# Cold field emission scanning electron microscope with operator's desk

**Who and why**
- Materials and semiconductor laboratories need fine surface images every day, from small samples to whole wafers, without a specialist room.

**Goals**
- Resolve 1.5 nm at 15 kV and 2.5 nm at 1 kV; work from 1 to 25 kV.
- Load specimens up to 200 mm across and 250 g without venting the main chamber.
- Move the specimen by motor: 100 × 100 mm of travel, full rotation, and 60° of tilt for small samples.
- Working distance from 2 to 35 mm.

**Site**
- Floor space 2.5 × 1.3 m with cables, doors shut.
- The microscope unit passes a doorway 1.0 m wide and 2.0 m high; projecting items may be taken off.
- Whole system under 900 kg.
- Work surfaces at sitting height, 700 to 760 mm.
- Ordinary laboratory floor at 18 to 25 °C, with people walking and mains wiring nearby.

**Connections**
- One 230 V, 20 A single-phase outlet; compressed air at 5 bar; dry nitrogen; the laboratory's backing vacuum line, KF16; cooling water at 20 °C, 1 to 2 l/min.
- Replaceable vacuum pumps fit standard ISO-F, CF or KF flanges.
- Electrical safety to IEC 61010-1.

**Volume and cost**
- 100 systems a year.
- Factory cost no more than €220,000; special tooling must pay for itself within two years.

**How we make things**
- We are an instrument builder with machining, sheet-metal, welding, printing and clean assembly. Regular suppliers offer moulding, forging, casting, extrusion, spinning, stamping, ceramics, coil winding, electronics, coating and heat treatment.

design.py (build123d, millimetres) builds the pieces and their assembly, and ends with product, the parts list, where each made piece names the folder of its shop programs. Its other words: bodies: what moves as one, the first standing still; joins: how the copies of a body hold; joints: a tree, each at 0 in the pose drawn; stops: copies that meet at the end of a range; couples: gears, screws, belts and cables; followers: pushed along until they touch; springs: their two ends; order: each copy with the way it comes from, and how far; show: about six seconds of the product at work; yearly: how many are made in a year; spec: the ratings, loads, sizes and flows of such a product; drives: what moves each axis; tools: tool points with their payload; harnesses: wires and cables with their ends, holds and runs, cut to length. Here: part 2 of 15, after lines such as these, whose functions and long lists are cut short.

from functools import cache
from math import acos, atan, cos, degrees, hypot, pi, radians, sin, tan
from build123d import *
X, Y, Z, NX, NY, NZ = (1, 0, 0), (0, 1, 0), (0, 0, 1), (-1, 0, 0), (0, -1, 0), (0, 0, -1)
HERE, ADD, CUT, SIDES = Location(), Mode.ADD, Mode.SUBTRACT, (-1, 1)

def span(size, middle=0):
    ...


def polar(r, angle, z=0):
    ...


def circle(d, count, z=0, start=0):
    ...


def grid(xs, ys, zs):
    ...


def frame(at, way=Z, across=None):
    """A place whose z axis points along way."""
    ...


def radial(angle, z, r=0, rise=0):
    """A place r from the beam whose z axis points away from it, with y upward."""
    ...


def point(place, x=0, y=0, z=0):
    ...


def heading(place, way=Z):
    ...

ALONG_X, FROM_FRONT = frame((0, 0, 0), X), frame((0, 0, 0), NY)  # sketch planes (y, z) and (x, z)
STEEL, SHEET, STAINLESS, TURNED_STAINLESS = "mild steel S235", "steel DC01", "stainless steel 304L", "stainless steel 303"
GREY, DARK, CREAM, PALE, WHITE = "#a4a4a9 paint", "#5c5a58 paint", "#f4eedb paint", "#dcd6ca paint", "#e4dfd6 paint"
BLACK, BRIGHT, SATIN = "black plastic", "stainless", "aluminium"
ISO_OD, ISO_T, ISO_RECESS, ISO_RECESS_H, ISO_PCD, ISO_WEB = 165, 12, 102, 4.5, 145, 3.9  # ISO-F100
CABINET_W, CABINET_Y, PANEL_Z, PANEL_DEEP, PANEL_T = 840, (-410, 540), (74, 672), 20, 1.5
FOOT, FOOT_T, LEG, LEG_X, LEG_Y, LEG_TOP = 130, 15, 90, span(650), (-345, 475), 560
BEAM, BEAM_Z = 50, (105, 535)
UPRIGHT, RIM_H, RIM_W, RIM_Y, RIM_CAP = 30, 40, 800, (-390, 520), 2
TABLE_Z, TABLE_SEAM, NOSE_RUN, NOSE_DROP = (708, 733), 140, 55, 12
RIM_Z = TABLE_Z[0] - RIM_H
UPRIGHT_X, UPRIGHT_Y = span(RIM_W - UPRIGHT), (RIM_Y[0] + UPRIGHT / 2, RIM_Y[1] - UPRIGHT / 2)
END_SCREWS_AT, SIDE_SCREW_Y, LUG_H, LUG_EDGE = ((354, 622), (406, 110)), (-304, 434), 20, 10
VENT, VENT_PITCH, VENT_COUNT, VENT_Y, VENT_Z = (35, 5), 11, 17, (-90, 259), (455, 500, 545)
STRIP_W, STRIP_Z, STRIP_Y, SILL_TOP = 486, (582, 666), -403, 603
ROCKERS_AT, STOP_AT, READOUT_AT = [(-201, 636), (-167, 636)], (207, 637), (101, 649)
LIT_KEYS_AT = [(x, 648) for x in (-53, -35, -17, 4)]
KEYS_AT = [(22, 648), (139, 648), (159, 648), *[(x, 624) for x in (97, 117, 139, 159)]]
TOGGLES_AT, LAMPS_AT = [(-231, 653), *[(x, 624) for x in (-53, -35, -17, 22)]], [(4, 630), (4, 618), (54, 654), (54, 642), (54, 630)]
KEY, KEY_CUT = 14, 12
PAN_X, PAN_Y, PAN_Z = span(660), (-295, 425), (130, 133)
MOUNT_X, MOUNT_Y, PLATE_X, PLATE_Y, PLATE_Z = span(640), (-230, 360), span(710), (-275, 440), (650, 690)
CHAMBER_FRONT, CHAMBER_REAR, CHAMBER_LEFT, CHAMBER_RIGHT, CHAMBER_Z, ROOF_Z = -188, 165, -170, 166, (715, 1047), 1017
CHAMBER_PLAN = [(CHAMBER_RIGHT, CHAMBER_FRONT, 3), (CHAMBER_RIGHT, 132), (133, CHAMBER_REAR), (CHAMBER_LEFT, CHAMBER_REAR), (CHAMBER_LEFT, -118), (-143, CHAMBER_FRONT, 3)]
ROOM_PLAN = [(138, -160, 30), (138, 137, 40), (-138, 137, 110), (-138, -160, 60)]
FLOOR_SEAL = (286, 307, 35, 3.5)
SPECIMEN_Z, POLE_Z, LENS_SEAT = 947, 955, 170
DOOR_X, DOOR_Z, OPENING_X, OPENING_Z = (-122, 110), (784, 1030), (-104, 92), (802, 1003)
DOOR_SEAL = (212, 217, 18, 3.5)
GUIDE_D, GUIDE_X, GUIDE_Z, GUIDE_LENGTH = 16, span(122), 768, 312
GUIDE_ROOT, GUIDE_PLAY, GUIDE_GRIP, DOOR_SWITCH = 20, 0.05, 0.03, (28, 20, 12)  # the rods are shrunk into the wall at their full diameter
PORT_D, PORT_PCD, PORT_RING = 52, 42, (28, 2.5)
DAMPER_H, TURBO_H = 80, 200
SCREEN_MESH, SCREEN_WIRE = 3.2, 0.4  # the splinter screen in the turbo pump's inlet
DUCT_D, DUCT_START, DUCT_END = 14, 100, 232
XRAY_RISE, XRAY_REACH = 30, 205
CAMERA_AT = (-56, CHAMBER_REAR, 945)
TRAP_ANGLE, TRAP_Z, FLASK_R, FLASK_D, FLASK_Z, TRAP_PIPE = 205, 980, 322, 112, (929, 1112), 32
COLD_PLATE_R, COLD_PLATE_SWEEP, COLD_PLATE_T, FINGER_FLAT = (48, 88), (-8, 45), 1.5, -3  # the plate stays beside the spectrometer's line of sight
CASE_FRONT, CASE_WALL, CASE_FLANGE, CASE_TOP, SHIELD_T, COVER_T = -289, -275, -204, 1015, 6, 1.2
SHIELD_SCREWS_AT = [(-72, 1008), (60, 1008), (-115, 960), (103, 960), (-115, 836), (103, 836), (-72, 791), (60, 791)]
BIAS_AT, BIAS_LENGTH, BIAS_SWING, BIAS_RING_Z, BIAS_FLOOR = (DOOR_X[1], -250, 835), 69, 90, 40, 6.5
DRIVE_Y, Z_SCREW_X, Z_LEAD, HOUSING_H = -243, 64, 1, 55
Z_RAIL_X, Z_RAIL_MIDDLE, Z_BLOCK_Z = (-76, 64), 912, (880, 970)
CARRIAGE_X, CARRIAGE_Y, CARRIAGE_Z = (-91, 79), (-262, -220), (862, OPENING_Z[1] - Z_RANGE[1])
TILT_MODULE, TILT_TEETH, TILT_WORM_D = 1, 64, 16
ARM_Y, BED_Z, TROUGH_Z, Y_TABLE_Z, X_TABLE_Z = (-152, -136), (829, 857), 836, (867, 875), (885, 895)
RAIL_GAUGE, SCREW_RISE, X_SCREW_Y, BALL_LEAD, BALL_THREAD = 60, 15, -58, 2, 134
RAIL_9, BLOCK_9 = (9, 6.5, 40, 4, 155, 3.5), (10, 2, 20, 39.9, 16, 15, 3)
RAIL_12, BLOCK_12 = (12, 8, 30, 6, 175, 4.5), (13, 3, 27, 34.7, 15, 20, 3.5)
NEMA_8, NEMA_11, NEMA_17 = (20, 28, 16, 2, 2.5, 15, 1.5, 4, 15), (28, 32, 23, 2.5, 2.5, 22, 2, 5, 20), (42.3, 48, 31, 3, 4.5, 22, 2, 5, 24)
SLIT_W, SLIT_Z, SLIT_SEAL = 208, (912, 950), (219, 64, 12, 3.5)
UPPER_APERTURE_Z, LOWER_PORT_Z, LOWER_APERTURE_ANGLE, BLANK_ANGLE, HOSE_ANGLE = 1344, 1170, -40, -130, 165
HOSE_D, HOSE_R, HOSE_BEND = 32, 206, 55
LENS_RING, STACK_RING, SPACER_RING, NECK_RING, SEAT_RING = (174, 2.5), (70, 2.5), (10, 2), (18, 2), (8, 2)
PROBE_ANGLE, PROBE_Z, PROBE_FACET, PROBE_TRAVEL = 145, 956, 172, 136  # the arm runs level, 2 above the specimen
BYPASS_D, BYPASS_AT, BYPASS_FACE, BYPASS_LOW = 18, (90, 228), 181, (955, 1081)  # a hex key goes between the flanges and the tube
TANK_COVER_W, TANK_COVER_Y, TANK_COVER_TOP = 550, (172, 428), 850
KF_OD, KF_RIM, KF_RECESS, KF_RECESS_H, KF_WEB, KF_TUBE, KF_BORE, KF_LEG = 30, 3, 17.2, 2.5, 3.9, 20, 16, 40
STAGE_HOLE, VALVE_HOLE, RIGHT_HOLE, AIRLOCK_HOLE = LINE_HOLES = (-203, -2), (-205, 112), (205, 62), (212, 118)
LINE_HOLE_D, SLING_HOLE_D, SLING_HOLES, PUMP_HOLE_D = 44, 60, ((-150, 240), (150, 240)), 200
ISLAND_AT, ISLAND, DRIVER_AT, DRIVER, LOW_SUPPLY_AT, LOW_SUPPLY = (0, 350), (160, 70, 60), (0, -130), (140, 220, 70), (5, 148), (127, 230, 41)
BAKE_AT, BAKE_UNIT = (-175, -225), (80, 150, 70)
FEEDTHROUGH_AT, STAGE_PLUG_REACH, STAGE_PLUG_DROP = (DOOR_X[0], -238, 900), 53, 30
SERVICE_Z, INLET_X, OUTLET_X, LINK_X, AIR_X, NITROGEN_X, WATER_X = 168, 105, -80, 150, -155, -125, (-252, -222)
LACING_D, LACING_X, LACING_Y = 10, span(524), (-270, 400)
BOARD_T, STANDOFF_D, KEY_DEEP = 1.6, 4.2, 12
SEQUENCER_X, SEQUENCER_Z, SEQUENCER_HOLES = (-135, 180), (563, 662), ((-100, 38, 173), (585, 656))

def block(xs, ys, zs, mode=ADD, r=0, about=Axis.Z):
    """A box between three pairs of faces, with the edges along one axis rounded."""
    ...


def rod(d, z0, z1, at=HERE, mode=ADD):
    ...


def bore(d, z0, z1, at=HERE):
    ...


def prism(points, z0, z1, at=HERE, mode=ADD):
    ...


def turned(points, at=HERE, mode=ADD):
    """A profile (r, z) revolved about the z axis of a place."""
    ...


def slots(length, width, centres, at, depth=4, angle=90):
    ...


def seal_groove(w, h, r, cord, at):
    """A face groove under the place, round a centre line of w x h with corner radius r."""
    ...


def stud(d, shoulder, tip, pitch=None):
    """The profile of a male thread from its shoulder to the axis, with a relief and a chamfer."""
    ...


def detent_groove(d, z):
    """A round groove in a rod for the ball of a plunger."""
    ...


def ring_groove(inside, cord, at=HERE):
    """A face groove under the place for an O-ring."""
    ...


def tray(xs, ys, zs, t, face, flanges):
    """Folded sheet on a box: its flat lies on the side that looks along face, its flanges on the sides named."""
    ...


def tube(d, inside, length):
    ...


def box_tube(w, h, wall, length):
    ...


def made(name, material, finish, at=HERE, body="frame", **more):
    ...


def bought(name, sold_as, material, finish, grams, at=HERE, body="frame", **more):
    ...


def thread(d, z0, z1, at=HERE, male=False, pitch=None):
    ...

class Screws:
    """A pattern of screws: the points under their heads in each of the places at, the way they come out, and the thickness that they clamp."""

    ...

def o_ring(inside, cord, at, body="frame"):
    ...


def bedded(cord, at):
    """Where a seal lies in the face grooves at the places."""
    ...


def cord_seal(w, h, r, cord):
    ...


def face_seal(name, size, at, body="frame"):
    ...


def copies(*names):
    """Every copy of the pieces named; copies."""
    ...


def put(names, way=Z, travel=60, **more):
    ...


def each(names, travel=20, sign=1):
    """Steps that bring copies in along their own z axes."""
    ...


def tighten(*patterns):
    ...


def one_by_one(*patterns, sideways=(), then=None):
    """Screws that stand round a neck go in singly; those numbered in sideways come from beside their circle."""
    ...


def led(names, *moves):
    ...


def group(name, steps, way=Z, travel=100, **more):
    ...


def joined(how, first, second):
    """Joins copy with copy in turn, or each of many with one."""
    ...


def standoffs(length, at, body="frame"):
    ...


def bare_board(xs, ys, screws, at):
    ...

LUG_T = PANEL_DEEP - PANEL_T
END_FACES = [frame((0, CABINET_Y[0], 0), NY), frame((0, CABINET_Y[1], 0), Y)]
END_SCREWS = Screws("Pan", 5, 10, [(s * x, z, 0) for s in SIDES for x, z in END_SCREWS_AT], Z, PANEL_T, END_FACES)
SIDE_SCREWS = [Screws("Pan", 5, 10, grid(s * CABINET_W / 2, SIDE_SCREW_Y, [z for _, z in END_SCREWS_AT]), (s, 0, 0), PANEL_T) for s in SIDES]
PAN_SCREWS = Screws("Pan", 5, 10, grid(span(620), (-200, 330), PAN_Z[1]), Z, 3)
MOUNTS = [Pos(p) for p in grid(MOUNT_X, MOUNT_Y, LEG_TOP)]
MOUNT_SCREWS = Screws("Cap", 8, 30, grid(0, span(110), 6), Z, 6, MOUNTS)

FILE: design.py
PLATE_SCREWS = Screws("Cap", 10, 55, [(0, 0, PLATE_Z[0] + 30 - LEG_TOP)], Z, 30, MOUNTS)
TABLE_SCREWS = Screws("Tapping", 4.2, 16, grid(UPRIGHT_X, (-250, -60, 190, 380), TABLE_Z[0] - 3), NZ, 3)
STRIP_SCREWS = Screws("Pan", 4, 8, grid((-240, -110, 70), UPRIGHT_Y[0], RIM_Z - 2), NZ, 2)
SILL_SCREWS = Screws("Pan", 3, 6, grid((-200, 0, 200), STRIP_Y + 2, 593), Y, 2)
SEQUENCER, SEQUENCER_POSTS = frame((0, STRIP_Y + KEY_DEEP, 0), Y), [frame(p, Y) for p in grid(SEQUENCER_HOLES[0], STRIP_Y, SEQUENCER_HOLES[1])]
SEQUENCER_SCREWS = Screws("Pan", 3, 6, [(0, 0, KEY_DEEP + BOARD_T)], Z, BOARD_T, SEQUENCER_POSTS)


def make_foot_plate():
    with BuildPart() as plate:
        block(span(FOOT), span(FOOT), (0, FOOT_T), r=15)
        bore(20, 0, FOOT_T)  # vents the leg
    return plate.part


def make_leg():
    return box_tube(LEG, LEG, 3, LEG_TOP - FOOT_T)


LOWER_BEAMS, UPPER_BEAMS = ([frame((x, LEG_Y[k] + way[1] * LEG / 2, z), way) for k, (x, way) in enumerate(zip(LEG_X, (Y, NY)))] for z in BEAM_Z)
CROSS_BEAMS = [frame((LEG_X[0] + LEG / 2, y, z), X, across) for y in LEG_Y for z, across in zip(BEAM_Z, (Y, NY))]
LACING_Z = BEAM_Z[1] - 12, BEAM_Z[1] + 12
RIMS = [frame((x, RIM_Y[0] + RIM_CAP, RIM_Z + RIM_H / 2), Y) for x in UPRIGHT_X]
CROSS_RIMS = [frame((UPRIGHT - RIM_W / 2, y, RIM_Z + RIM_H / 2), X) for y in UPRIGHT_Y]


def make_side_beam():  # drilled alike, for the floor pan below and the air mounts above
    with BuildPart() as beam:
        add(box_tube(LEG, BEAM, 4, LEG_Y[1] - LEG_Y[0] - LEG))
        PAN_SCREWS.tap(LOWER_BEAMS[0])
        MOUNT_SCREWS.tap(UPPER_BEAMS[0])
    return beam.part


def make_cross_beam():
    with BuildPart() as beam:
        add(box_tube(BEAM, BEAM, 3, LEG_X[1] - LEG_X[0] - LEG))
        MAINS_SCREWS[0].tap(CROSS_BEAMS[2])
        STAY_SCREWS.tap(CROSS_BEAMS[3])
    return beam.part


def lacing_bar(length):
    with BuildPart() as bar:
        rod(LACING_D, 0, length)
    return bar.part


def make_long_lacing_bar():
    return lacing_bar(LEG_Y[1] - LEG_Y[0] - BEAM)


def make_cross_lacing_bar():
    return lacing_bar(LEG_X[1] - LEG_X[0] - LEG)


def make_upright():
    return box_tube(UPRIGHT, UPRIGHT, 2, RIM_Z - PANEL_Z[0])


def make_side_rim():
    with BuildPart() as rim:
        add(box_tube(UPRIGHT, RIM_H, 3, RIM_Y[1] - RIM_Y[0] - 2 * RIM_CAP))
        TABLE_SCREWS.clear(RIMS[0], sink=RIM_H)
    return rim.part


def make_rim_cap():
    with BuildPart() as cap:
        block(span(UPRIGHT), span(RIM_H), (-RIM_CAP, 0), r=4.5)
    return cap.part


def make_cross_rim():
    with BuildPart() as rim:
        add(box_tube(UPRIGHT, RIM_H, 3, RIM_W - 2 * UPRIGHT))
        STRIP_SCREWS.tap(CROSS_RIMS[0])
    return rim.part


def lug(length):
    with BuildPart() as bar:
        block((-LUG_EDGE, length - LUG_EDGE), span(LUG_H), (0, LUG_T))
        bore(5, 0, LUG_T)
    return bar.part


def make_end_lug():
    return lug(40)


def make_side_lug():
    return lug(85)


def vents(centres, at):
    slots(*VENT, [(u + k * VENT_PITCH, z) for u in centres for k in range(VENT_COUNT) for z in VENT_Z], at)


def make_front_panel():
    with BuildPart() as panel:
        tray(span(CABINET_W), (CABINET_Y[0], RIM_Y[0]), PANEL_Z, PANEL_T, NY, (X, NX, Z, NZ))
        block(span(STRIP_W), span(6, CABINET_Y[0]), STRIP_Z, CUT, 3, Axis.Y)
        END_SCREWS.clear(HERE)
    return panel.part


def make_rear_panel():
    with BuildPart() as panel:
        tray(span(CABINET_W), (RIM_Y[1], CABINET_Y[1]), PANEL_Z, PANEL_T, Y, (X, NX, Z, NZ))
        END_SCREWS.clear(HERE)
        bore(KF_OD + 10, -40, 0, FORELINE_PORTS[2])
        block((AIR_X - 15, LINK_X + 20), span(6, CABINET_Y[1]), span(48, SERVICE_Z), CUT, 4, Axis.Y)
        vents((-330, -88), END_FACES[1])
    return panel.part


@cache
def make_right_panel():
    with BuildPart() as panel:
        tray((RIM_W / 2, CABINET_W / 2), (RIM_Y[0] + 1, RIM_Y[1] - 1), PANEL_Z, PANEL_T, X, (Y, NY, Z, NZ))
        SIDE_SCREWS[1].clear()
        vents(VENT_Y, Pos(CABINET_W / 2, 0, 0) * ALONG_X)
    return panel.part


def make_left_panel():
    return mirror(make_right_panel(), Plane.YZ)


def make_floor_pan():
    with BuildPart() as pan:
        block(PAN_X, PAN_Y, PAN_Z, r=5)
        PAN_SCREWS.clear()
        for pattern in (SUPPLY_SCREWS, ISLAND_SCREWS, DRIVER_SCREWS, LOW_SUPPLY_SCREWS, BAKE_SCREWS):
            pattern.tap(HERE)
    return pan.part


def worktop(xs, ys, zs):
    """A board whose front falls away in a nose."""
    prism([(ys[0], zs[0], 3), (ys[1], zs[0]), (ys[1], zs[1]), (ys[0] + NOSE_RUN, zs[1], 120), (ys[0], zs[1] - NOSE_DROP, 6)], *xs, ALONG_X)


def make_front_table():
    notch = [(184, -206, 10), (184, -39, 10), (235, -39, 10), (235, TABLE_SEAM + 1)]
    with BuildPart() as table:
        worktop(span(CABINET_W), (CABINET_Y[0], TABLE_SEAM), TABLE_Z)
        prism([*notch, *[(-p[0], *p[1:]) for p in notch[::-1]]], *TABLE_Z, mode=CUT)
        TABLE_SCREWS.tap()
    return table.part


def make_rear_table():
    ys = (TABLE_SEAM + 2, CABINET_Y[1])
    with BuildPart() as table:
        block(span(CABINET_W), ys, (TABLE_Z[0] + 7, TABLE_Z[1]), r=5)
        fillet(table.edges().group_by(Axis.Z)[-1], 3)
        block(span(RIM_W), (ys[0], RIM_Y[1]), (TABLE_Z[0], TABLE_Z[0] + 7))
        block(span(TANK_COVER_W + 16), (0, TANK_COVER_Y[1] + 12), TABLE_Z, CUT, 8)
        TABLE_SCREWS.tap()
    return table.part


def make_air_mount():
    with BuildPart() as mount:
        block(span(80), span(130), (0, 6), r=12)
        turned([(0, 6), (44, 6), (44, 68, 4), (38, 68), (38, 80, 5), (28, 80), (28, PLATE_Z[0] - LEG_TOP), (0, PLATE_Z[0] - LEG_TOP)])
        MOUNT_SCREWS.clear()
        PLATE_SCREWS.tap()
    return mount.part


def make_isolation_plate():
    with BuildPart() as plate:
        block(PLATE_X, PLATE_Y, PLATE_Z, r=20)
        bore(PUMP_HOLE_D, *PLATE_Z)
        bore(SLING_HOLE_D, *PLATE_Z, [Pos(*p, 0) for p in SLING_HOLES])  # for cables and slings
        bore(LINE_HOLE_D, *PLATE_Z, [Pos(*p, 0) for p in LINE_HOLES])
        BOND_SCREW.tap()
        PLATE_SCREWS.clear(HERE, sink=10)
        CHAMBER_SCREWS.clear()
        POST_FOOT_SCREWS.clear()
        TANK_SCREWS.tap(HERE)
        TANK_COVER_SCREWS.tap()
        bore(PORT_D + 4, 0, 40, ROUGHING_PORT)
    return plate.part


def on_strip(spots, z=0):
    return [frame((x, STRIP_Y - z, height), NY) for x, height in spots]


def make_strip_plate():
    with BuildPart() as plate:
        tray(span(STRIP_W + 24), (STRIP_Y, RIM_Y[0] + UPRIGHT), (STRIP_Z[0] - 6, RIM_Z), 2, NY, (Z,))
        for spots, w, h in ((ROCKERS_AT, 22, 36), (KEYS_AT + LIT_KEYS_AT, KEY_CUT, KEY_CUT), ([READOUT_AT], 38, 14)):
            for x, z in spots:
                block(span(w, x), span(5, STRIP_Y), span(h, z), CUT)
        bore(6, -2, 0, on_strip(TOGGLES_AT + LAMPS_AT))
        bore(22.3, -2, 0, on_strip([STOP_AT]))
        bore(STANDOFF_D, 0, 2, SEQUENCER_POSTS)
        STRIP_SCREWS.clear()
        SILL_SCREWS.clear()
    return plate.part


def make_sequencer_board():
    return bare_board([-x for x in SEQUENCER_X], SEQUENCER_Z, SEQUENCER_SCREWS, SEQUENCER)


def make_strip_sill():
    with BuildPart() as sill:
        prism([(CABINET_Y[0] - 2, STRIP_Z[0] + 1), (STRIP_Y, STRIP_Z[0] + 1), (STRIP_Y, SILL_TOP + 3), (CABINET_Y[0] - 2, SILL_TOP - 3)], *span(STRIP_W - 4), ALONG_X)
        SILL_SCREWS.tap()
    return sill.part


def snap_in(w, h, depth, sheet):
    """The body of a unit that snaps into a cut-out of w x h, with a barb above and below."""
    block(span(w - 0.2), span(h - 0.2), (-depth, 0))
    for s in SIDES:
        prism([(s * (h / 2 - 0.2), -sheet), (s * (h / 2 + 0.4), -sheet), (s * (h / 2 - 0.2), -sheet - 4)], *span(w / 2), ALONG_X)


@cache
def make_panel_key():
    with BuildPart() as key:
        block(span(KEY), span(KEY), (0, 2), r=1)
        block(span(KEY - 2), span(KEY - 2), (2, 4.5), r=1)
        snap_in(KEY_CUT, KEY_CUT, KEY_DEEP, 2)
    return key.part


def make_lit_key():
    return make_panel_key()


def make_rocker_switch():
    with BuildPart() as switch:
        block(span(26), span(44), (0, 2.2), r=2)
        prism([(-15, 2), (15, 2), (15, 3), (0, 4), (-15, 8)], *span(18), ALONG_X)
        snap_in(22, 36, 22, 2)
    return switch.part


def make_pressure_readout():
    with BuildPart() as readout:
        block(span(42), span(18), (0, 2), r=1)
        snap_in(38, 14, KEY_DEEP - 2.5, 2)
        block(span(10), span(2.5), (-KEY_DEEP, 0))  # pin header
    return readout.part


def round_snap(top):
    with BuildPart() as piece:
        turned([(0, -KEY_DEEP), (2.9, -KEY_DEEP), (2.9, -5), (3.35, -2), (2.9, -2), (2.9, 0), (4, 0), (4, 1), *top])
    return piece.part


def make_pilot_lamp():
    return round_snap([(2.5, 1), (2.5, 3.5, 2), (0, 3.5)])


def make_select_button():
    return round_snap([(3, 1), (3, 6, 1), (0, 6)])


def make_stop_shield():
    with BuildPart() as shield:
        block(span(62), span(54), (0, 1), r=2)
        bore(22.3, 0, 1)
    return shield.part


def make_stop_body():
    with BuildPart() as stop:
        turned([(0, -42), (10, -42), (10, -14), (11, -14), (11, 0), (14.75, 0), (14.75, 11), (8.1, 11), (8.1, 0), (0, 0)])
    return stop.part


def make_stop_head():
    with BuildPart() as head:
        turned([(0, 5), (8, 5), (8, 17), (14, 17), (20, 22), (20, 31, 5), (0, 34)])
    return head.part


def make_stop_nut():
    return tube(29, 22, 6)


SUPPLIES = [Pos(x, 65, PAN_Z[1]) for x in span(350)]
ISLAND_PLACE, DRIVER_PLACE = Pos(*ISLAND_AT, PAN_Z[1]), Pos(*DRIVER_AT, PAN_Z[1])
ISLAND_SCREWS = Screws("Pan", 5, 10, grid(0, span(ISLAND[1] + 20), 2), Z, 2, ISLAND_PLACE)
DRIVER_SCREWS = Screws("Pan", 5, 10, grid(0, span(DRIVER[1] + 20), 2), Z, 2, DRIVER_PLACE)
LOW_SUPPLY_PLACE = Pos(*LOW_SUPPLY_AT, PAN_Z[1])
LOW_SUPPLY_SCREWS = Screws("Pan", 5, 10, grid(0, span(LOW_SUPPLY[1] + 20), 2), Z, 2, LOW_SUPPLY_PLACE)
SUPPLY_SCREWS = Screws("Pan", 5, 10, grid(span(120), span(420), 2), Z, 2, SUPPLIES)
BAKE_PLACE = Pos(*BAKE_AT, PAN_Z[1]) * Rot(0, 0, 90)
BAKE_SCREWS = Screws("Pan", 5, 10, grid(0, span(BAKE_UNIT[1] + 20), 2), Z, 2, BAKE_PLACE)


def supply_case(w, length, h, screws):
    with BuildPart() as case:
        block(span(w), span(length + 40), (0, 2))
        block(span(w), span(length), (2, h), r=3, about=Axis.Y)
        screws.clear()
    return case.part


def make_ion_pump_supply():
    return supply_case(170, 400, 180, SUPPLY_SCREWS)


def make_bake_controller():
    return supply_case(*BAKE_UNIT, BAKE_SCREWS)


def make_detector_supply():
    return supply_case(150, 400, 110, SUPPLY_SCREWS)


def make_valve_island():
    return supply_case(*ISLAND, ISLAND_SCREWS)


def make_low_voltage_supply():
    return supply_case(*LOW_SUPPLY, LOW_SUPPLY_SCREWS)


def make_stage_driver():
    return supply_case(*DRIVER, DRIVER_SCREWS)


made("Foot plate", STEEL, GREY, [Pos(p) for p in grid(LEG_X, LEG_Y, 0)])
made("Leg", STEEL, GREY, [Pos(p) for p in grid(LEG_X, LEG_Y, FOOT_T)])
LOW_BEAMS, TOP_BEAMS = (made("Side beam", STEEL, GREY, at) for at in (LOWER_BEAMS, UPPER_BEAMS))
made("Cross beam", STEEL, GREY, CROSS_BEAMS)
made("Long lacing bar", STEEL, GREY, [frame((x, LEG_Y[0] + BEAM / 2, LACING_Z[0]), Y) for x in LACING_X])
made("Cross lacing bar", STEEL, GREY, [frame((LEG_X[0] + LEG / 2, y, LACING_Z[1]), X) for y in LACING_Y])
made("Upright", STEEL, GREY, [Pos(p) for p in grid(UPRIGHT_X, UPRIGHT_Y, PANEL_Z[0])])
made("Side rim", STEEL, GREY, RIMS)
made("Rim cap", SHEET, GREY, [frame((x, y, RIM_Z + RIM_H / 2), out) for x in UPRIGHT_X for y, out in zip(RIM_Y, (NY, Y))])
made("Cross rim", STEEL, GREY, CROSS_RIMS)
made("End lug", STEEL, GREY, [frame((s * x, y, z), out, (s if x < UPRIGHT_X[1] else -s, 0, 0)) for s in SIDES for y, out in zip(RIM_Y, (NY, Y)) for x, z in END_SCREWS_AT])
made("Side lug", STEEL, GREY, [frame((s * RIM_W / 2, y, z), (s, 0, 0), way) for s in SIDES for y, way in zip(SIDE_SCREW_Y, (NY, Y)) for _, z in END_SCREWS_AT])
made("Front panel", SHEET, GREY)
made("Rear panel", SHEET, GREY)
made("Right panel", SHEET, GREY)
made("Left panel", SHEET, GREY)
made("Floor pan", SHEET, "zinc steel")
made("Front table", "MDF", CREAM)
made("Rear table", "MDF", PALE)
bought("Air mount", "self-levelling pneumatic isolator 88 x 90, 200 kg at 5 bar", "aluminium", "black paint", 1100, MOUNTS, threads=PLATE_SCREWS.threads())
made("Isolation plate", STEEL, DARK)
made("Strip plate", SHEET, DARK)
made("Strip sill", "aluminium 6063-T6", GREY)
made("Sequencer board", "FR4", "green plastic", SEQUENCER)
SEQUENCER_STANDOFFS = standoffs(KEY_DEEP, SEQUENCER_POSTS)
bought("Rocker switch", "snap-in rocker switch 44 x 26, 2-pole, 250 V 16 A", "PA6", BLACK, 18, on_strip(ROCKERS_AT))
STRIP_KEYS = bought("Panel key", "snap-in square push switch 14 mm, 24 V", "PC", "#e6e6e6 plastic", 3, on_strip(KEYS_AT))
STRIP_KEYS += bought("Lit key", "snap-in square push switch 14 mm with green lamp, 24 V", "PC", "#d2f2b8 plastic", 3, on_strip(LIT_KEYS_AT))
bought("Pressure readout", "snap-in LED readout 42 x 18, 5 V", "PC", BLACK, 14, on_strip([READOUT_AT]))
bought("Pilot lamp", "snap-in LED indicator 6 mm, green, 24 V", "PC", "#3f9a52 plastic", 1, on_strip(LAMPS_AT))
bought("Select button", "snap-in push switch 6 mm, 24 V", "PA6", BLACK, 1, on_strip(TOGGLES_AT))
STOP = "compact emergency stop 22 mm, 40 mm head, twist release, 2 NC"
bought("Stop shield", "emergency stop backing plate 62 x 54", "ABS", "#e0a81c plastic", 3, on_strip([STOP_AT]))
bought("Stop body", STOP, "PA6", BLACK, 30, on_strip([STOP_AT], 1), threads=thread(22, -14, -0.5, male=True, pitch=1.5))
bought("Stop head", STOP, "PA6", "#e2453c plastic", 14, on_strip([STOP_AT], 1), "stop head")
bought("Stop nut", "panel nut M22 x 1.5", "PA6", "grey plastic", 2, on_strip([STOP_AT], -8), threads=thread(22, 0, 6, pitch=1.5))
bought("Ion pump supply", "three-channel ion pump HV module 5 kV with three pressure outputs, 230 V 300 W", "steel", "zinc steel", 14000, SUPPLIES[0])
bought("Bake controller", "bake-out timer with relay, 230 V, switches 1100 W on five outputs: one fused 1.6 A, four 0.8 A", "steel", "zinc steel", 700, BAKE_PLACE)
bought("Valve island", "island of six 5/2 solenoid valves, push-in 4, four unswitched outlets, 24 V 1 W each", "aluminium", SATIN, 1100, ISLAND_PLACE)
bought("Low voltage supply", "enclosed power supply 230 V to 24 V 21 A, 500 W", "aluminium", SATIN, 1300, LOW_SUPPLY_PLACE)
bought("Stage driver", "five-axis microstep driver with two permit inputs, 24 V 120 W, serial", "steel", "zinc steel", 1800, DRIVER_PLACE)
bought("Detector supply", "detector HV module +10 kV and 3 x -1.5 kV with permit input and discharge, 24 V 40 W", "steel", "zinc steel", 4500, SUPPLIES[1])

CABINET_JOINS = [
    *joined("weld", "Foot plate", "Leg"), *joined("weld", "Upright", "Leg"), *joined("weld", "Upright", "Side rim"),
    *joined("weld", "Leg", LOW_BEAMS), *joined("weld", "Leg", TOP_BEAMS), *joined("weld", "End lug", "Upright"), *joined("weld", "Side lug", "Upright"),
    *joined("weld", "Cross beam", ["Leg-1", "Leg-2"]), *joined("weld", "Cross beam", ["Leg-3", "Leg-4"]),
    *joined("weld", "Rim cap", "Side rim"), *joined("weld", "Cross rim", "Side rim-1"), *joined("weld", "Cross rim", "Side rim-2"),
    *joined("weld", "Long lacing bar", "Cross beam-2"), *joined("weld", "Long lacing bar", "Cross beam-4"),
    *joined("weld", "Cross lacing bar", TOP_BEAMS[0]), *joined("weld", "Cross lacing bar", TOP_BEAMS[1]),
    *joined("press", SEQUENCER_STANDOFFS, "Strip plate"), *joined("solder", copies(STRIP_KEYS, "Pressure readout", "Pilot lamp", copies("Select button")[1:]), "Sequencer board"),
    *joined("snap", copies(STRIP_KEYS, "Rocker switch", "Pressure readout", "Pilot lamp", "Select button"), "Strip plate"),
]
FRAME_STEPS = [
    *put("Foot plate"), *put("Leg"), *put(LOW_BEAMS, Z, 520), *put(TOP_BEAMS), *put(["Cross beam-1", "Cross beam-2"], NY, 100), *put(["Cross beam-3", "Cross beam-4"], Y, 100),
    *put("Long lacing bar"), *put("Cross lacing bar"),
    *put(["Upright-1", "Upright-2"], NX), *put(["Upright-3", "Upright-4"], X), *put("Side rim"), *put("Cross rim"), *each("Rim cap"), *each("End lug"), *each("Side lug"),
    *put("Floor pan", X, 760), *tighten(PAN_SCREWS), *put(("Ion pump supply", "Detector supply"), NY, 720), *put(("Valve island", "Stage driver", "Low voltage supply", "Bake controller")),
    *tighten(SUPPLY_SCREWS, ISLAND_SCREWS, DRIVER_SCREWS, LOW_SUPPLY_SCREWS, BAKE_SCREWS),
    *put("Air mount", Z, 170), *tighten(MOUNT_SCREWS), *put("Isolation plate", Z, 80), *tighten(PLATE_SCREWS),
    *group("control strip", [
        *put("Strip plate"), *put(SEQUENCER_STANDOFFS, NY), *put("Strip sill", NY), *tighten(SILL_SCREWS), *put((STRIP_KEYS, "Rocker switch", "Pressure readout", "Pilot lamp", "Select button"), NY),
        *put("Stop shield", NY), *put(("Stop body", "Stop head"), NY), *put("Stop nut", Y), *put("Sequencer board", Y), *tighten(SEQUENCER_SCREWS),
    ], NY), *tighten(STRIP_SCREWS),
]
PANEL_STEPS = [
    *put("Front table", NY, 700), *put("Rear table", Y, 450), *tighten(TABLE_SCREWS),
    *put("Left panel", NX), *put("Right panel", X), *put("Front panel", NY), *put("Rear panel", Y), *tighten(END_SCREWS, *SIDE_SCREWS),
]


# ---------------------------------------------------------------- Chamber, turbo pump and cold trap

FLOOR_SCREWS = Screws("Cap", 8, 30, [(x, y, CHAMBER_Z[0] - 15) for x, y in ((150, -172), (-135, -168), (140, 140), (-85, 153))], NZ, 15)
CHAMBER_SCREWS = Screws("Cap", 10, 55, grid(span(200), span(200), PLATE_Z[0]), NZ, 40)
PUMP_PORT = frame((0, 0, PLATE_Z[1]), NZ)
DAMPER, TURBO = PUMP_PORT * Pos(0, 0, ISO_WEB), PUMP_PORT * Pos(0, 0, DAMPER_H + 2 * ISO_WEB) * Rot(0, 0, -90)
BACKING, FLOOR_DUCT = frame((93, -5, 136), X), radial(HOSE_ANGLE, (PLATE_Z[1] + CHAMBER_Z[0]) / 2)
HOSE_FOOT, ROUGHING_PORT = Pos(polar(HOSE_R, HOSE_ANGLE, CHAMBER_Z[0])), frame(polar(HOSE_R, HOSE_ANGLE, PLATE_Z[1]), NZ)
DAMPER_SCREWS = Screws("Cap", 8, 30, circle(ISO_PCD, 8, ISO_T, 22.5), Z, ISO_T + ISO_WEB, DAMPER)
TURBO_SCREWS = Screws("Cap", 8, 30, circle(ISO_PCD, 8, ISO_T, 22.5), Z, ISO_T + ISO_WEB, TURBO)
FLOOR_FACE = Pos(0, -11.5, CHAMBER_Z[0])
DOOR_FACE = frame((sum(OPENING_X) / 2, CHAMBER_FRONT, sum(OPENING_Z) / 2), Y)
GUIDES = [frame((x, CHAMBER_FRONT, GUIDE_Z), NY) for x in GUIDE_X]
XRAY_PORT = radial(180, SPECIMEN_Z, 0, XRAY_RISE) * Pos(0, 0, XRAY_REACH)
TRAP_PORT = frame((CHAMBER_LEFT, CHAMBER_LEFT * tan(radians(TRAP_ANGLE)), TRAP_Z), NX)
TRAP, FLASK = radial(TRAP_ANGLE, TRAP_Z), Pos(polar(FLASK_R, TRAP_ANGLE, FLASK_Z[0])) * Rot(0, 0, TRAP_ANGLE + 180)
COLD_PLATE, CAMERA_PORT = Pos(0, 0, TRAP_Z + FINGER_FLAT) * Rot(0, 0, TRAP_ANGLE), frame(CAMERA_AT, Y)
COLD_PLATE_SCREWS = Screws("Cap", 3, 8, grid(0, FINGER_FLAT - COLD_PLATE_T, (74, 82)), NY, COLD_PLATE_T, TRAP)
FLASK_H, FLASK_SIDE = FLASK_Z[1] - FLASK_Z[0], radial(0, TRAP_Z - FLASK_Z[0])
JACKET_T, JACKET_SEAM, VESSEL_SEAM = 1.5, 165, 90
DOOR_SWITCH_PLACE = frame((0, CHAMBER_FRONT, GUIDE_Z), NY)
DOOR_SWITCH_SCREWS = Screws("Cap", 3, 10, grid(span(18), 0, DOOR_SWITCH[2] / 2), Z, DOOR_SWITCH[2] / 2, DOOR_SWITCH_PLACE)
CHAMBER_EARTH = Screws("Pan", 4, 8, [(CHAMBER_RIGHT, -144, 974)], X, 0)  # an earthing point beside the port plate


def port_screws(at, grip=8):
    return Screws("Cap", 4, grip + 8, circle(PORT_PCD, 4, grip, 45), Z, grip, at)


def port_seat(at, depth, d=22):
    """Bore and O-ring groove of a side port."""
    bore(d, -depth, 0, at)
    ring_groove(*PORT_RING, at)


def port_ring(at):
    return o_ring(*PORT_RING, bedded(PORT_RING[1], at))


CAMERA_SCREWS = port_screws(CAMERA_PORT)


XRAY_SCREWS = port_screws(XRAY_PORT)
TRAP_SCREWS = Screws("Cap", 4, 12, circle(58, 4, 6, 45), Z, 6, TRAP_PORT)

def make_chamber():
    with BuildPart() as chamber:
        prism(CHAMBER_PLAN, *CHAMBER_Z)
        prism([(-150, -200), (150, -200), (150, 150), (-150, 150)], 0, 100, radial(PROBE_ANGLE, PROBE_Z, PROBE_FACET + 3), CUT)  # the backscatter detector's facet
        chamfer(chamber.edges().group_by(Axis.Z)[-1], 2)
        prism(ROOM_PLAN, CHAMBER_Z[0], ROOF_Z, mode=CUT)
        FLOOR_SCREWS.tap()
        bore(LENS_SEAT, ROOF_Z, CHAMBER_Z[1])
        ring_groove(*LENS_RING, Pos(0, 0, CHAMBER_Z[1]))
        OBJECTIVE_SCREWS.tap()
        block(OPENING_X, (CHAMBER_FRONT, -130), OPENING_Z, CUT, 10, Axis.Y)
        bore(GUIDE_D - GUIDE_PLAY - GUIDE_GRIP, -GUIDE_ROOT, 0, GUIDES)
        DOOR_SWITCH_SCREWS.tap(HERE)
        block((130, CHAMBER_RIGHT), span(SLIT_W), SLIT_Z, CUT, 6, Axis.X)
        seal_groove(*SLIT_SEAL, SLIT_FACE)
        PORT_PLATE_SCREWS.tap()
        CHAMBER_EARTH.tap()
        port_seat(LOWER_PORT, 35)
        LOWER_SCREWS.tap(HERE)
        port_seat(CAMERA_PORT, 45)
        CAMERA_SCREWS.tap(HERE)
        bore(PORT_D + 2, 0, 20, PROBE)
        port_seat(PROBE, 40)
        PROBE_SCREWS.tap(HERE)
        bore(20, 140, 200, TRAP)
        ring_groove(*PORT_RING, TRAP_PORT)
        TRAP_SCREWS.tap(HERE)
        bore(22, -100, 0, XRAY_PORT)
        bore(45, -32, 20, XRAY_PORT)
        bore(16, -50, 0, BYPASS_PORT)
        bore(BYPASS_D, CHAMBER_REAR - BYPASS_FACE - 4, 0, BYPASS_PORT)
    return chamber.part


def make_chamber_floor():
    with BuildPart() as floor:
        prism(CHAMBER_PLAN, PLATE_Z[1], CHAMBER_Z[0])
        prism([(-28, -12.5), (28, -12.5), (28, 12.5), (-28, 12.5)], 150, DUCT_END, FLOOR_DUCT)
        fillet(floor.edges().filter_by(Axis.Z).sort_by_distance(point(FLOOR_DUCT, z=-CHAMBER_LEFT))[:2], 12)
        bore(100, -25, 0, PUMP_PORT)
        bore(DUCT_D, DUCT_START, DUCT_END, FLOOR_DUCT)  # joins the column's hose and the roughing line to the chamber
        bore(20, -8, 13, Pos(point(FLOOR_DUCT, z=DUCT_START)))
        for port, screws in ((HOSE_FOOT, HOSE_FOOT_SCREWS), (ROUGHING_PORT, ROUGHING_SCREWS)):
            port_seat(port, 13)
            screws.tap(HERE)
        bore(ISO_RECESS, -ISO_RECESS_H, 0, PUMP_PORT)  # ISO-F100
        DAMPER_SCREWS.tap(HERE)
        seal_groove(*FLOOR_SEAL, FLOOR_FACE)
        FLOOR_SCREWS.clear(sink=10)
        CHAMBER_SCREWS.tap()
    return floor.part


def make_floor_seal():
    return cord_seal(*FLOOR_SEAL)


def make_door_seal():
    return cord_seal(*DOOR_SEAL)


def make_centring_ring():
    lip, web = ISO_RECESS / 2 - 0.15, ISO_WEB / 2
    with BuildPart() as ring:
        turned([(49.5, -web - 2), (lip, -web - 2), (lip, -web), (58, -web, 1.5), (58, web, 1.5), (lip, web), (lip, web + 2), (49.5, web + 2)])
    return ring.part


def make_pump_damper():
    half = [(50, ISO_RECESS_H), (ISO_RECESS / 2, ISO_RECESS_H), (ISO_RECESS / 2, 0), (ISO_OD / 2, 0), (ISO_OD / 2, ISO_T), (62, ISO_T)]
    with BuildPart() as damper:
        turned([*half, *[(r, DAMPER_H - z) for r, z in half[::-1]]])
        DAMPER_SCREWS.clear()
        TURBO_SCREWS.tap(DAMPER, past=4)
    return damper.part


def splinter_screen(r):
    """An etched disc with rows of short slots, which fills a bore of radius r."""
    pitch = SCREEN_MESH + SCREEN_WIRE
    w, h = 3 * pitch - SCREEN_WIRE, SCREEN_MESH
    spots = [((i + k % 2 / 2) * 3 * pitch, k * pitch) for i in range(-5, 5) for k in range(-14, 15)]
    openings = [Pos(x, y) * Wire.make_rect(w, h) for x, y in spots if hypot(abs(x) + w / 2, abs(y) + h / 2) < r - SCREEN_WIRE]
    return Solid.extrude(Face(Wire.make_circle(r + 1), openings), (0, 0, SCREEN_WIRE))


def make_turbo_pump():
    with BuildPart() as pump:
        turned([(50, ISO_RECESS_H), (ISO_RECESS / 2, ISO_RECESS_H), (ISO_RECESS / 2, 0), (ISO_OD / 2, 0), (ISO_OD / 2, ISO_T), (54, ISO_T), (54, TURBO_H / 2), (65, TURBO_H / 2), (65, TURBO_H), (0, TURBO_H), (0, 145), (50, 145)])
        add(splinter_screen(50).moved(Pos(0, 0, ISO_RECESS_H + 1)))
        block(span(97.5), (-104, -54), (106, 198))  # drive electronics
        kf_port(35, BACKING)
        bore(KF_BORE, -50, 0, BACKING)
        TURBO_SCREWS.clear()
    return pump.part


def make_guide_rod():
    r = (GUIDE_D - GUIDE_PLAY) / 2
    with BuildPart() as guide:
        turned([(0, GUIDE_LENGTH), (r - 1, GUIDE_LENGTH), (r, GUIDE_LENGTH - 1), (r, 2 - GUIDE_ROOT), (r - 0.5, -GUIDE_ROOT), (0, -GUIDE_ROOT)])
        bore(8, GUIDE_LENGTH - 18, GUIDE_LENGTH)
        detent_groove(GUIDE_D, CHAMBER_FRONT - CASE_FRONT - SLIDER_LENGTH / 2)  # holds the door shut
    return guide.part


def make_door_switch():  # the shut door holds its roller down by 2
    (w, h, deep), roller = DOOR_SWITCH, 6
    axle = DOOR_Z[0] - GUIDE_Z - roller / 2
    with BuildPart() as switch:
        block(span(w), span(h), (0, deep), r=2)
        rod(5, 0, axle, frame((0, 0, deep / 2), Y))
        rod(roller, *span(3), frame((0, axle, deep / 2), X))
        DOOR_SWITCH_SCREWS.clear(sink=deep)
    return switch.part


def make_guide_stop():
    with BuildPart() as stop:
        turned([(0, 6), (11.5, 6), (12.5, 5), (12.5, 0), *stud(8, 0, -12)])
    return stop.part


def make_spectrometer_nozzle():
    with BuildPart() as nozzle:
        turned([(0, -32), (22.5, -32), (22.5, -6), (30, -6), (30, 0), (0, 0)])
        port_seat(HERE, 32)
        XRAY_SCREWS.tap()
    return nozzle.part


def make_port_blank():
    with BuildPart() as blank:
        rod(PORT_D, 0, 12)
        chamfer(blank.edges().group_by(Axis.Z)[-1], 0.5)
        XRAY_SCREWS.clear(sink=4)
    return blank.part


def make_trap_flange():
    with BuildPart() as flange:
        rod(70, 0, 6)
        bore(24, 0, 6)
        TRAP_SCREWS.clear()
    return flange.part


def make_trap_pipe():
    with BuildPart() as pipe:
        rod(TRAP_PIPE, 170, FLASK_R - FLASK_D / 2 + 5)
        bore(TRAP_PIPE - 3, 170, FLASK_R)
        split(bisect_by=Plane(TRAP.inverse() * TRAP_PORT).offset(6))
    return pipe.part


def make_flask_jacket():
    with BuildPart() as jacket:
        rod(FLASK_D, 6, JACKET_SEAM)
        bore(FLASK_D - 2 * JACKET_T, 6, JACKET_SEAM)
        bore(TRAP_PIPE, 0, FLASK_D, FLASK_SIDE)
    return jacket.part


def make_flask_dome():
    r, t = FLASK_D / 2, JACKET_T
    with BuildPart() as dome:
        turned([(r, JACKET_SEAM), (r, FLASK_H, 10), (16, FLASK_H), (16, FLASK_H - t), (r - t, FLASK_H - t, 10 - t), (r - t, JACKET_SEAM)])
    return dome.part


def make_flask_base():
    r = FLASK_D / 2
    with BuildPart() as base:
        turned([(0, 0), (r + 3, 0, 2), (r + 3, 6, 2), (r - 1.6, 6), (r - 1.6, 9), (r - 5, 9), (r - 5, 3), (0, 3)])
    return base.part


def make_flask_vessel():
    top = FLASK_H - JACKET_T
    with BuildPart() as vessel:
        turned([(47, VESSEL_SEAM), (47, 150, 10), (22, 162, 4), (22, top, 3), (16, top), (16, top - 1), (21, top - 1, 2), (21, 161.4, 5), (46, 149.4, 9), (46, VESSEL_SEAM)])
    return vessel.part


def make_vessel_bottom():
    with BuildPart() as bottom:
        turned([(0, 23), (47, 23, 7), (47, VESSEL_SEAM), (46, VESSEL_SEAM), (46, 24, 6), (0, 24)])
        bore(8, 0, 50, FLASK_SIDE)
    return bottom.part


def make_cold_finger():
    with BuildPart() as finger:
        rod(8, 70, FLASK_R - 30)
        block(span(10), (-5, FINGER_FLAT), (60, COLD_PLATE_R[1] + 1), CUT)
        COLD_PLATE_SCREWS.tap()
    return finger.part


def make_cold_plate():  # freezes out hydrocarbons beside the specimen
    with BuildPart() as plate:
        with BuildSketch(Plane.XZ.rotated((0, 0, COLD_PLATE_SWEEP[0]))):
            with Locations((sum(COLD_PLATE_R) / 2, -COLD_PLATE_T / 2)):
                Rectangle(COLD_PLATE_R[1] - COLD_PLATE_R[0], COLD_PLATE_T)
        revolve(axis=Axis.Z, revolution_arc=COLD_PLATE_SWEEP[1] - COLD_PLATE_SWEEP[0])
        fillet(plate.edges().filter_by(Axis.Z), 4)
        COLD_PLATE_SCREWS.clear(COLD_PLATE)
    return plate.part


def make_chamber_camera():
    with BuildPart() as camera:
        turned([(0, -24), (9, -24), (10, -23), (10, 0), (PORT_D / 2, 0), (PORT_D / 2, 8), (15, 8), (15, 58, 2), (0, 58)])
        CAMERA_SCREWS.clear()
    return camera.part


def make_flask_lid():
    with BuildPart() as lid:
        turned([(0, -15), (15.5, -15), (15.5, 0), (32, 0), (32, 7, 3), (6, 7), (6, 19, 2), (0, 19)])
        bore(2, -15, 7, Pos(12, 0, 0))  # lets the boil-off out
    return lid.part


made("Chamber", "cast steel", WHITE)
made("Chamber floor", STEEL, "nickel")
DUCT_CAP = made("Bypass cap", STAINLESS, BRIGHT, FLOOR_DUCT * Pos(0, 0, DUCT_END))
face_seal("Floor seal", FLOOR_SEAL, FLOOR_FACE)
face_seal("Door seal", DOOR_SEAL, DOOR_FACE, "door")
bought("Centring ring", "ISO100 centring ring with FKM O-ring", "stainless steel 304", BRIGHT, 70, [p * Pos(0, 0, -ISO_WEB / 2) for p in (DAMPER, TURBO)])
bought("Pump damper", "turbo pump vibration damper ISO-F100, 80 long", "stainless steel 304", BRIGHT, 3400, DAMPER, threads=TURBO_SCREWS.threads(DAMPER))
bought("Turbo pump", "turbomolecular pump ISO-F100, 260 l/s, backing KF16, with its splinter screen fitted", "stainless steel 304", BRIGHT, 7350, TURBO)
made("Guide rod", TURNED_STAINLESS, BRIGHT, GUIDES, threads=thread(8, GUIDE_LENGTH - 16, GUIDE_LENGTH))
made("Guide stop", TURNED_STAINLESS, BRIGHT, [p * Pos(0, 0, GUIDE_LENGTH) for p in GUIDES], threads=thread(8, -12, -2.5, male=True))
bought("Door switch", "roller plunger interlock switch with lead, 24 V 2 A", "PBT", BLACK, 18, DOOR_SWITCH_PLACE)
made("Spectrometer nozzle", STAINLESS, WHITE, XRAY_PORT)
XRAY_BLANK, XRAY_RING, TRAP_RING = made("Port blank", STAINLESS, WHITE, XRAY_PORT), port_ring(XRAY_PORT), port_ring(TRAP_PORT)
made("Trap flange", STAINLESS, WHITE, TRAP_PORT)
made("Trap pipe", STAINLESS, WHITE, TRAP)
made("Flask jacket", STAINLESS, WHITE, FLASK)
made("Flask dome", STAINLESS, WHITE, FLASK)
made("Flask base", STAINLESS, WHITE, FLASK)
made("Flask vessel", STAINLESS, BRIGHT, FLASK)
made("Vessel bottom", STAINLESS, BRIGHT, FLASK)
made("Cold finger", "copper OFHC", "copper", TRAP)
made("Cold plate", "copper OFHC", "copper", COLD_PLATE)
bought("Chamber camera", "infrared chamber camera with lamps behind a vacuum window, 12 V 2 W", "aluminium", "black anodised", 190, CAMERA_PORT)
made("Flask lid", "PTFE", "white plastic", FLASK * Pos(0, 0, FLASK_H))

CHAMBER_JOINS = [
    *joined("weld", "Spectrometer nozzle", "Chamber"), *joined("weld", "Trap flange", "Trap pipe"), *joined("weld", copies("Trap pipe", "Flask base", "Flask dome"), "Flask jacket"),
    *joined("weld", "Flask vessel", "Flask dome"), *joined("press", "Guide rod", "Chamber"),
    *joined("weld", DUCT_CAP, "Chamber floor"), *joined("weld", "Vessel bottom", "Flask vessel"), *joined("solder", "Cold finger", "Vessel bottom"), *joined("rests", "Flask lid", "Flask dome"),
    *joined("snap", ["Door seal-1", "Gate seal-1", "Slit seal-2"], ["Stage case-1", "Gate-1", "Gate body-1"]),  # past the lips of their dovetail grooves
]
CHAMBER_STEPS = [
    *group("chamber", [*put("Chamber"), *each("Spectrometer nozzle", 60), *put("Bypass nozzle-1", Y), *put("Floor seal", NZ), *put("Chamber floor", NZ), *each(DUCT_CAP), *tighten(FLOOR_SCREWS)]), *tighten(CHAMBER_SCREWS),
    *put("Centring ring-1", NZ), *led("Pump damper", (0, 0, -200), (0, -550, 0)), *one_by_one(DAMPER_SCREWS, sideways=range(8), then=(0, 0, -40)),
    *led("Centring ring-2", (0, 0, -150), (0, -550, 0)), *led("Turbo pump", (0, 0, -40), (25, 0, -60), (0, -550, 0)), *one_by_one(TURBO_SCREWS, sideways=range(8), then=(0, 0, 25)),
    *each("Guide rod", 30), *each("Door switch"), *tighten(DOOR_SWITCH_SCREWS, CHAMBER_EARTH), *each(XRAY_RING), *each(XRAY_BLANK), *tighten(XRAY_SCREWS),
]
TRAP_STEPS = [
    *each(TRAP_RING), *group("cold trap", [
        *put("Flask vessel"), *put("Vessel bottom", NZ), *put("Flask dome"), *put("Flask jacket", NZ, 200), *each("Cold finger", 60, -1), *each("Trap pipe", 220, -1),
        *put("Trap flange", heading(TRAP, NZ), 160), *put("Flask base", NZ),
    ], heading(TRAP), 150), *tighten(TRAP_SCREWS), *put("Flask lid"),
    *led("Cold plate", (0, 0, -40), (0, -260, 0)), *one_by_one(COLD_PLATE_SCREWS, then=(0, 0, -30)),
    *each(port_ring(CAMERA_PORT)), *led("Chamber camera", (0, 28, 0), (0, 0, 85)), *led(CAMERA_SCREWS.copies, (0, 72, 0), (0, 0, 85)),
]


# ---------------------------------------------------------------- Bought parts of the stage


def inside(pair, low=COVER_T, high=COVER_T):
    return pair[0] + low, pair[1] - high


def rail_holes(size, z):
    return [((k - (size[3] - 1) / 2) * size[2], 0, z) for k in range(size[3])]


def rail_section(size, length, play, mode):
    w, h = size[0] / 2 + play, size[1]
    half = [(w, 0), (w, 0.45 * h), (w - 0.8, 0.58 * h), (w - 0.8, 0.68 * h), (w, 0.8 * h), (w, h + play)]
    prism([*half, *[(-y, z) for y, z in half[::-1]]], *span(length), ALONG_X, mode)


def profile_rail(size):
    with BuildPart() as rail:
        rail_section(size, size[4], 0, ADD)
        with Locations(*rail_holes(size, size[1])):
            CounterBoreHole(1.75, 3, size[5])
    return rail.part


def block_holes(size, above=0):
    return grid(span(size[4]), span(size[5]), size[0] + above)


def rail_block(rail, size):
    high, gap, w, length, _, _, deep = size
    with BuildPart() as carriage:
        block(span(length - 10), span(w), (gap, high))
        block(span(length), span(w - 0.6), (gap, high - 0.4))
        rail_section(rail, length, 0.05, CUT)
        bore(3, -deep, 0, [Pos(p) for p in block_holes(size)])
    return carriage.part


def make_lift_rail():
    return profile_rail(RAIL_12)


def make_lift_block():
    return rail_block(RAIL_12, BLOCK_12)


def make_table_rail():
    return profile_rail(RAIL_9)


def make_table_block():
    return rail_block(RAIL_9, BLOCK_9)


def motor_holes(size, z=0):
    return grid(span(size[2]), span(size[2]), z)


def stepper_case(size):
    side, length, _, screw, deep, pilot, high, shaft, _ = size
    with BuildPart() as case:
        block(span(side), span(side), (-length, 0))
        chamfer(case.edges().filter_by(Axis.Z), side / 14)
        rod(pilot, 0, high)
        bore(shaft + 0.1, 4 - length, high)
        bore(0.5 * side + 0.4, 6 - length, -5)
        bore(screw, -deep, 0, [Pos(p) for p in motor_holes(size)])
    return case.part


def stepper_rotor(size):
    with BuildPart() as rotor:
        rod(size[7], 4.5 - size[1], size[8])
        rod(0.5 * size[0], 6.1 - size[1], -5.1)
    return rotor.part


def make_door_motor():
    return stepper_case(NEMA_17)


def make_door_motor_shaft():
    return stepper_rotor(NEMA_17)


def make_table_motor():
    return stepper_case(NEMA_11)


def make_table_motor_shaft():
    return stepper_rotor(NEMA_11)


def make_turn_motor():
    return stepper_case(NEMA_8)


def make_turn_motor_shaft():
    return stepper_rotor(NEMA_8)


def stepper(name, sold_as, size, grams, at, on, turns):
    bought(name, sold_as, "steel", "black paint", 0.8 * grams, at, on, threads=thread(size[3], -size[4], 0, [Pos(p) for p in motor_holes(size)]))
    bought(name + " shaft", sold_as, "steel", "ground steel", 0.2 * grams, at, turns)


def roller_race(inside, outside, pitch, width, outer):
    r, rim = (pitch / 2 + 0.05, outside / 2) if outer else (pitch / 2, inside / 2)
    turned([(rim, 0), (r, 0), (r, 0.3 * width), (r + 0.2 * width, width / 2), (r, 0.7 * width), (r, width), (rim, width)])


def make_tilt_bearing_outer():
    with BuildPart() as ring:
        roller_race(35, 95, 64, 15, True)
        TILT_BEARING_SCREWS.clear(sink=5)
    return ring.part


def make_tilt_bearing_inner():
    with BuildPart() as ring:
        roller_race(35, 95, 64, 15, False)
        bore(4, 0, 15, TILT_RING_HOLES)
    return ring.part


def make_turn_bearing_outer():
    with BuildPart() as ring:
        roller_race(20, 36, 27, 8, True)
    return ring.part


def make_turn_bearing_inner():
    with BuildPart() as ring:
        roller_race(20, 36, 27, 8, False)
    return ring.part


def make_ball_screw():
    end = BALL_THREAD / 2
    with BuildPart() as screw:
        turned([(0, -end - 5), (3, -end - 5), (3, -end), (4, -end), (4, end), (3, end), (3, end + 5), (2.5, end + 5), (2.5, end + 24), (0, end + 24)])
    return screw.part


def make_ball_nut():
    with BuildPart() as nut:
        rod(27, 4, 8)
        block(span(27), span(18), (4, 8), Mode.INTERSECT)
        rod(14, -8, 4)
        bore(8, -8, 8)
        NUT_SCREWS.clear()
    return nut.part


def make_guide_bush():
    with BuildPart() as bush:
        turned([(GUIDE_D / 2, 1), (12, 1), (12, 0), (9, 0), (9, -16), (GUIDE_D / 2, -16)])
    return bush.part


# ---------------------------------------------------------------- Stage door, lift and tilt

TILT_WORM_X = -(TILT_MODULE * TILT_TEETH + TILT_WORM_D) / 2
TILT_DRIVE, Z_DRIVE = DRIVES = [Pos(x, DRIVE_Y, CASE_TOP) for x in (TILT_WORM_X, Z_SCREW_X)]
DRIVE_BODIES = ["tilt shaft", "z screw"]
TILT_WORM, TILT_WHEEL = Pos(TILT_WORM_X, DRIVE_Y, SPECIMEN_Z), frame((0, DRIVE_Y, SPECIMEN_Z), Y, NX)
TILT_BEARING, Z_NUT = frame((0, CARRIAGE_Y[1], SPECIMEN_Z), Y), frame((Z_SCREW_X, DRIVE_Y, CARRIAGE_Z[0]), NZ)
TILT_RING_HOLES = [Pos(p) for p in circle(45, 8)]
LIFT_RAILS = [frame((x, CASE_WALL, Z_RAIL_MIDDLE), Y, Z) for x in Z_RAIL_X]
LIFT_BLOCKS = [frame(p, Y, Z) for p in grid(Z_RAIL_X, CASE_WALL, Z_BLOCK_Z)]
SLIDERS, SLIDER_LENGTH = [frame((x, CASE_FRONT, GUIDE_Z), Y) for x in GUIDE_X], 95
BIAS, FEEDTHROUGH = frame(BIAS_AT, X), frame(FEEDTHROUGH_AT, NX)
BIAS_LEVER = frame((BIAS_AT[0] + 7, *BIAS_AT[1:]), (0, -1, -1), X)

LIFT_RAIL_SCREWS = Screws("Cap", 3, 8, rail_holes(RAIL_12, 3.5), Z, 3.5, LIFT_RAILS, "door")
LIFT_BLOCK_SCREWS = Screws("Cap", 3, 30, block_holes(BLOCK_12, 27), Z, 27, LIFT_BLOCKS, "z carriage")
TILT_BEARING_SCREWS = Screws("Cap", 4, 16, circle(83, 8, 10, 22.5), Z, 10, TILT_BEARING, "z carriage")
TILT_WHEEL_SCREWS = Screws("Cap", 4, 20, circle(45, 4, -13), NZ, 13, TILT_BEARING, "cradle")
ARM_SCREWS = Screws("Cap", 4, 20, circle(45, 4, 28, 45), Z, 13, TILT_BEARING, "cradle")
BED_SCREWS = Screws("Cap", 5, 16, grid(span(64), ARM_Y[1] - 6, (836, 850)), NY, 6, body="cradle")
Z_NUT_SCREWS = Screws("Cap", 3, 10, grid(0, span(22), 4), Z, 4, Z_NUT, "z carriage")
HOUSING_SCREWS = Screws("Cap", 4, 12, motor_holes(NEMA_17, 6), Z, 6, DRIVES, "door")
DOOR_MOTOR_SCREWS = Screws("Cap", 3, 8, motor_holes(NEMA_17, HOUSING_H - 4), NZ, 4, DRIVES, "door")
SLIDER_SCREWS = Screws("Cap", 5, 16, grid(span(36), 8, (20, 70)), NY, 8, SLIDERS, "door")
SHIELD_SCREWS = Screws("Pan", 4, 8, [(x, CASE_FRONT - 2, z) for x, z in SHIELD_SCREWS_AT], NY, 2, body="door")
FEEDTHROUGH_SCREWS = Screws("Cap", 4, 16, circle(PORT_PCD, 4, 8, 45), Z, 8, FEEDTHROUGH, "door")
EYE_PLUG = Screws("Pan", 5, 10, [(DOOR_X[1] - 9, -216, CASE_TOP)], Z, 0, body="door")  # closes the hole for a swivel lifting ring
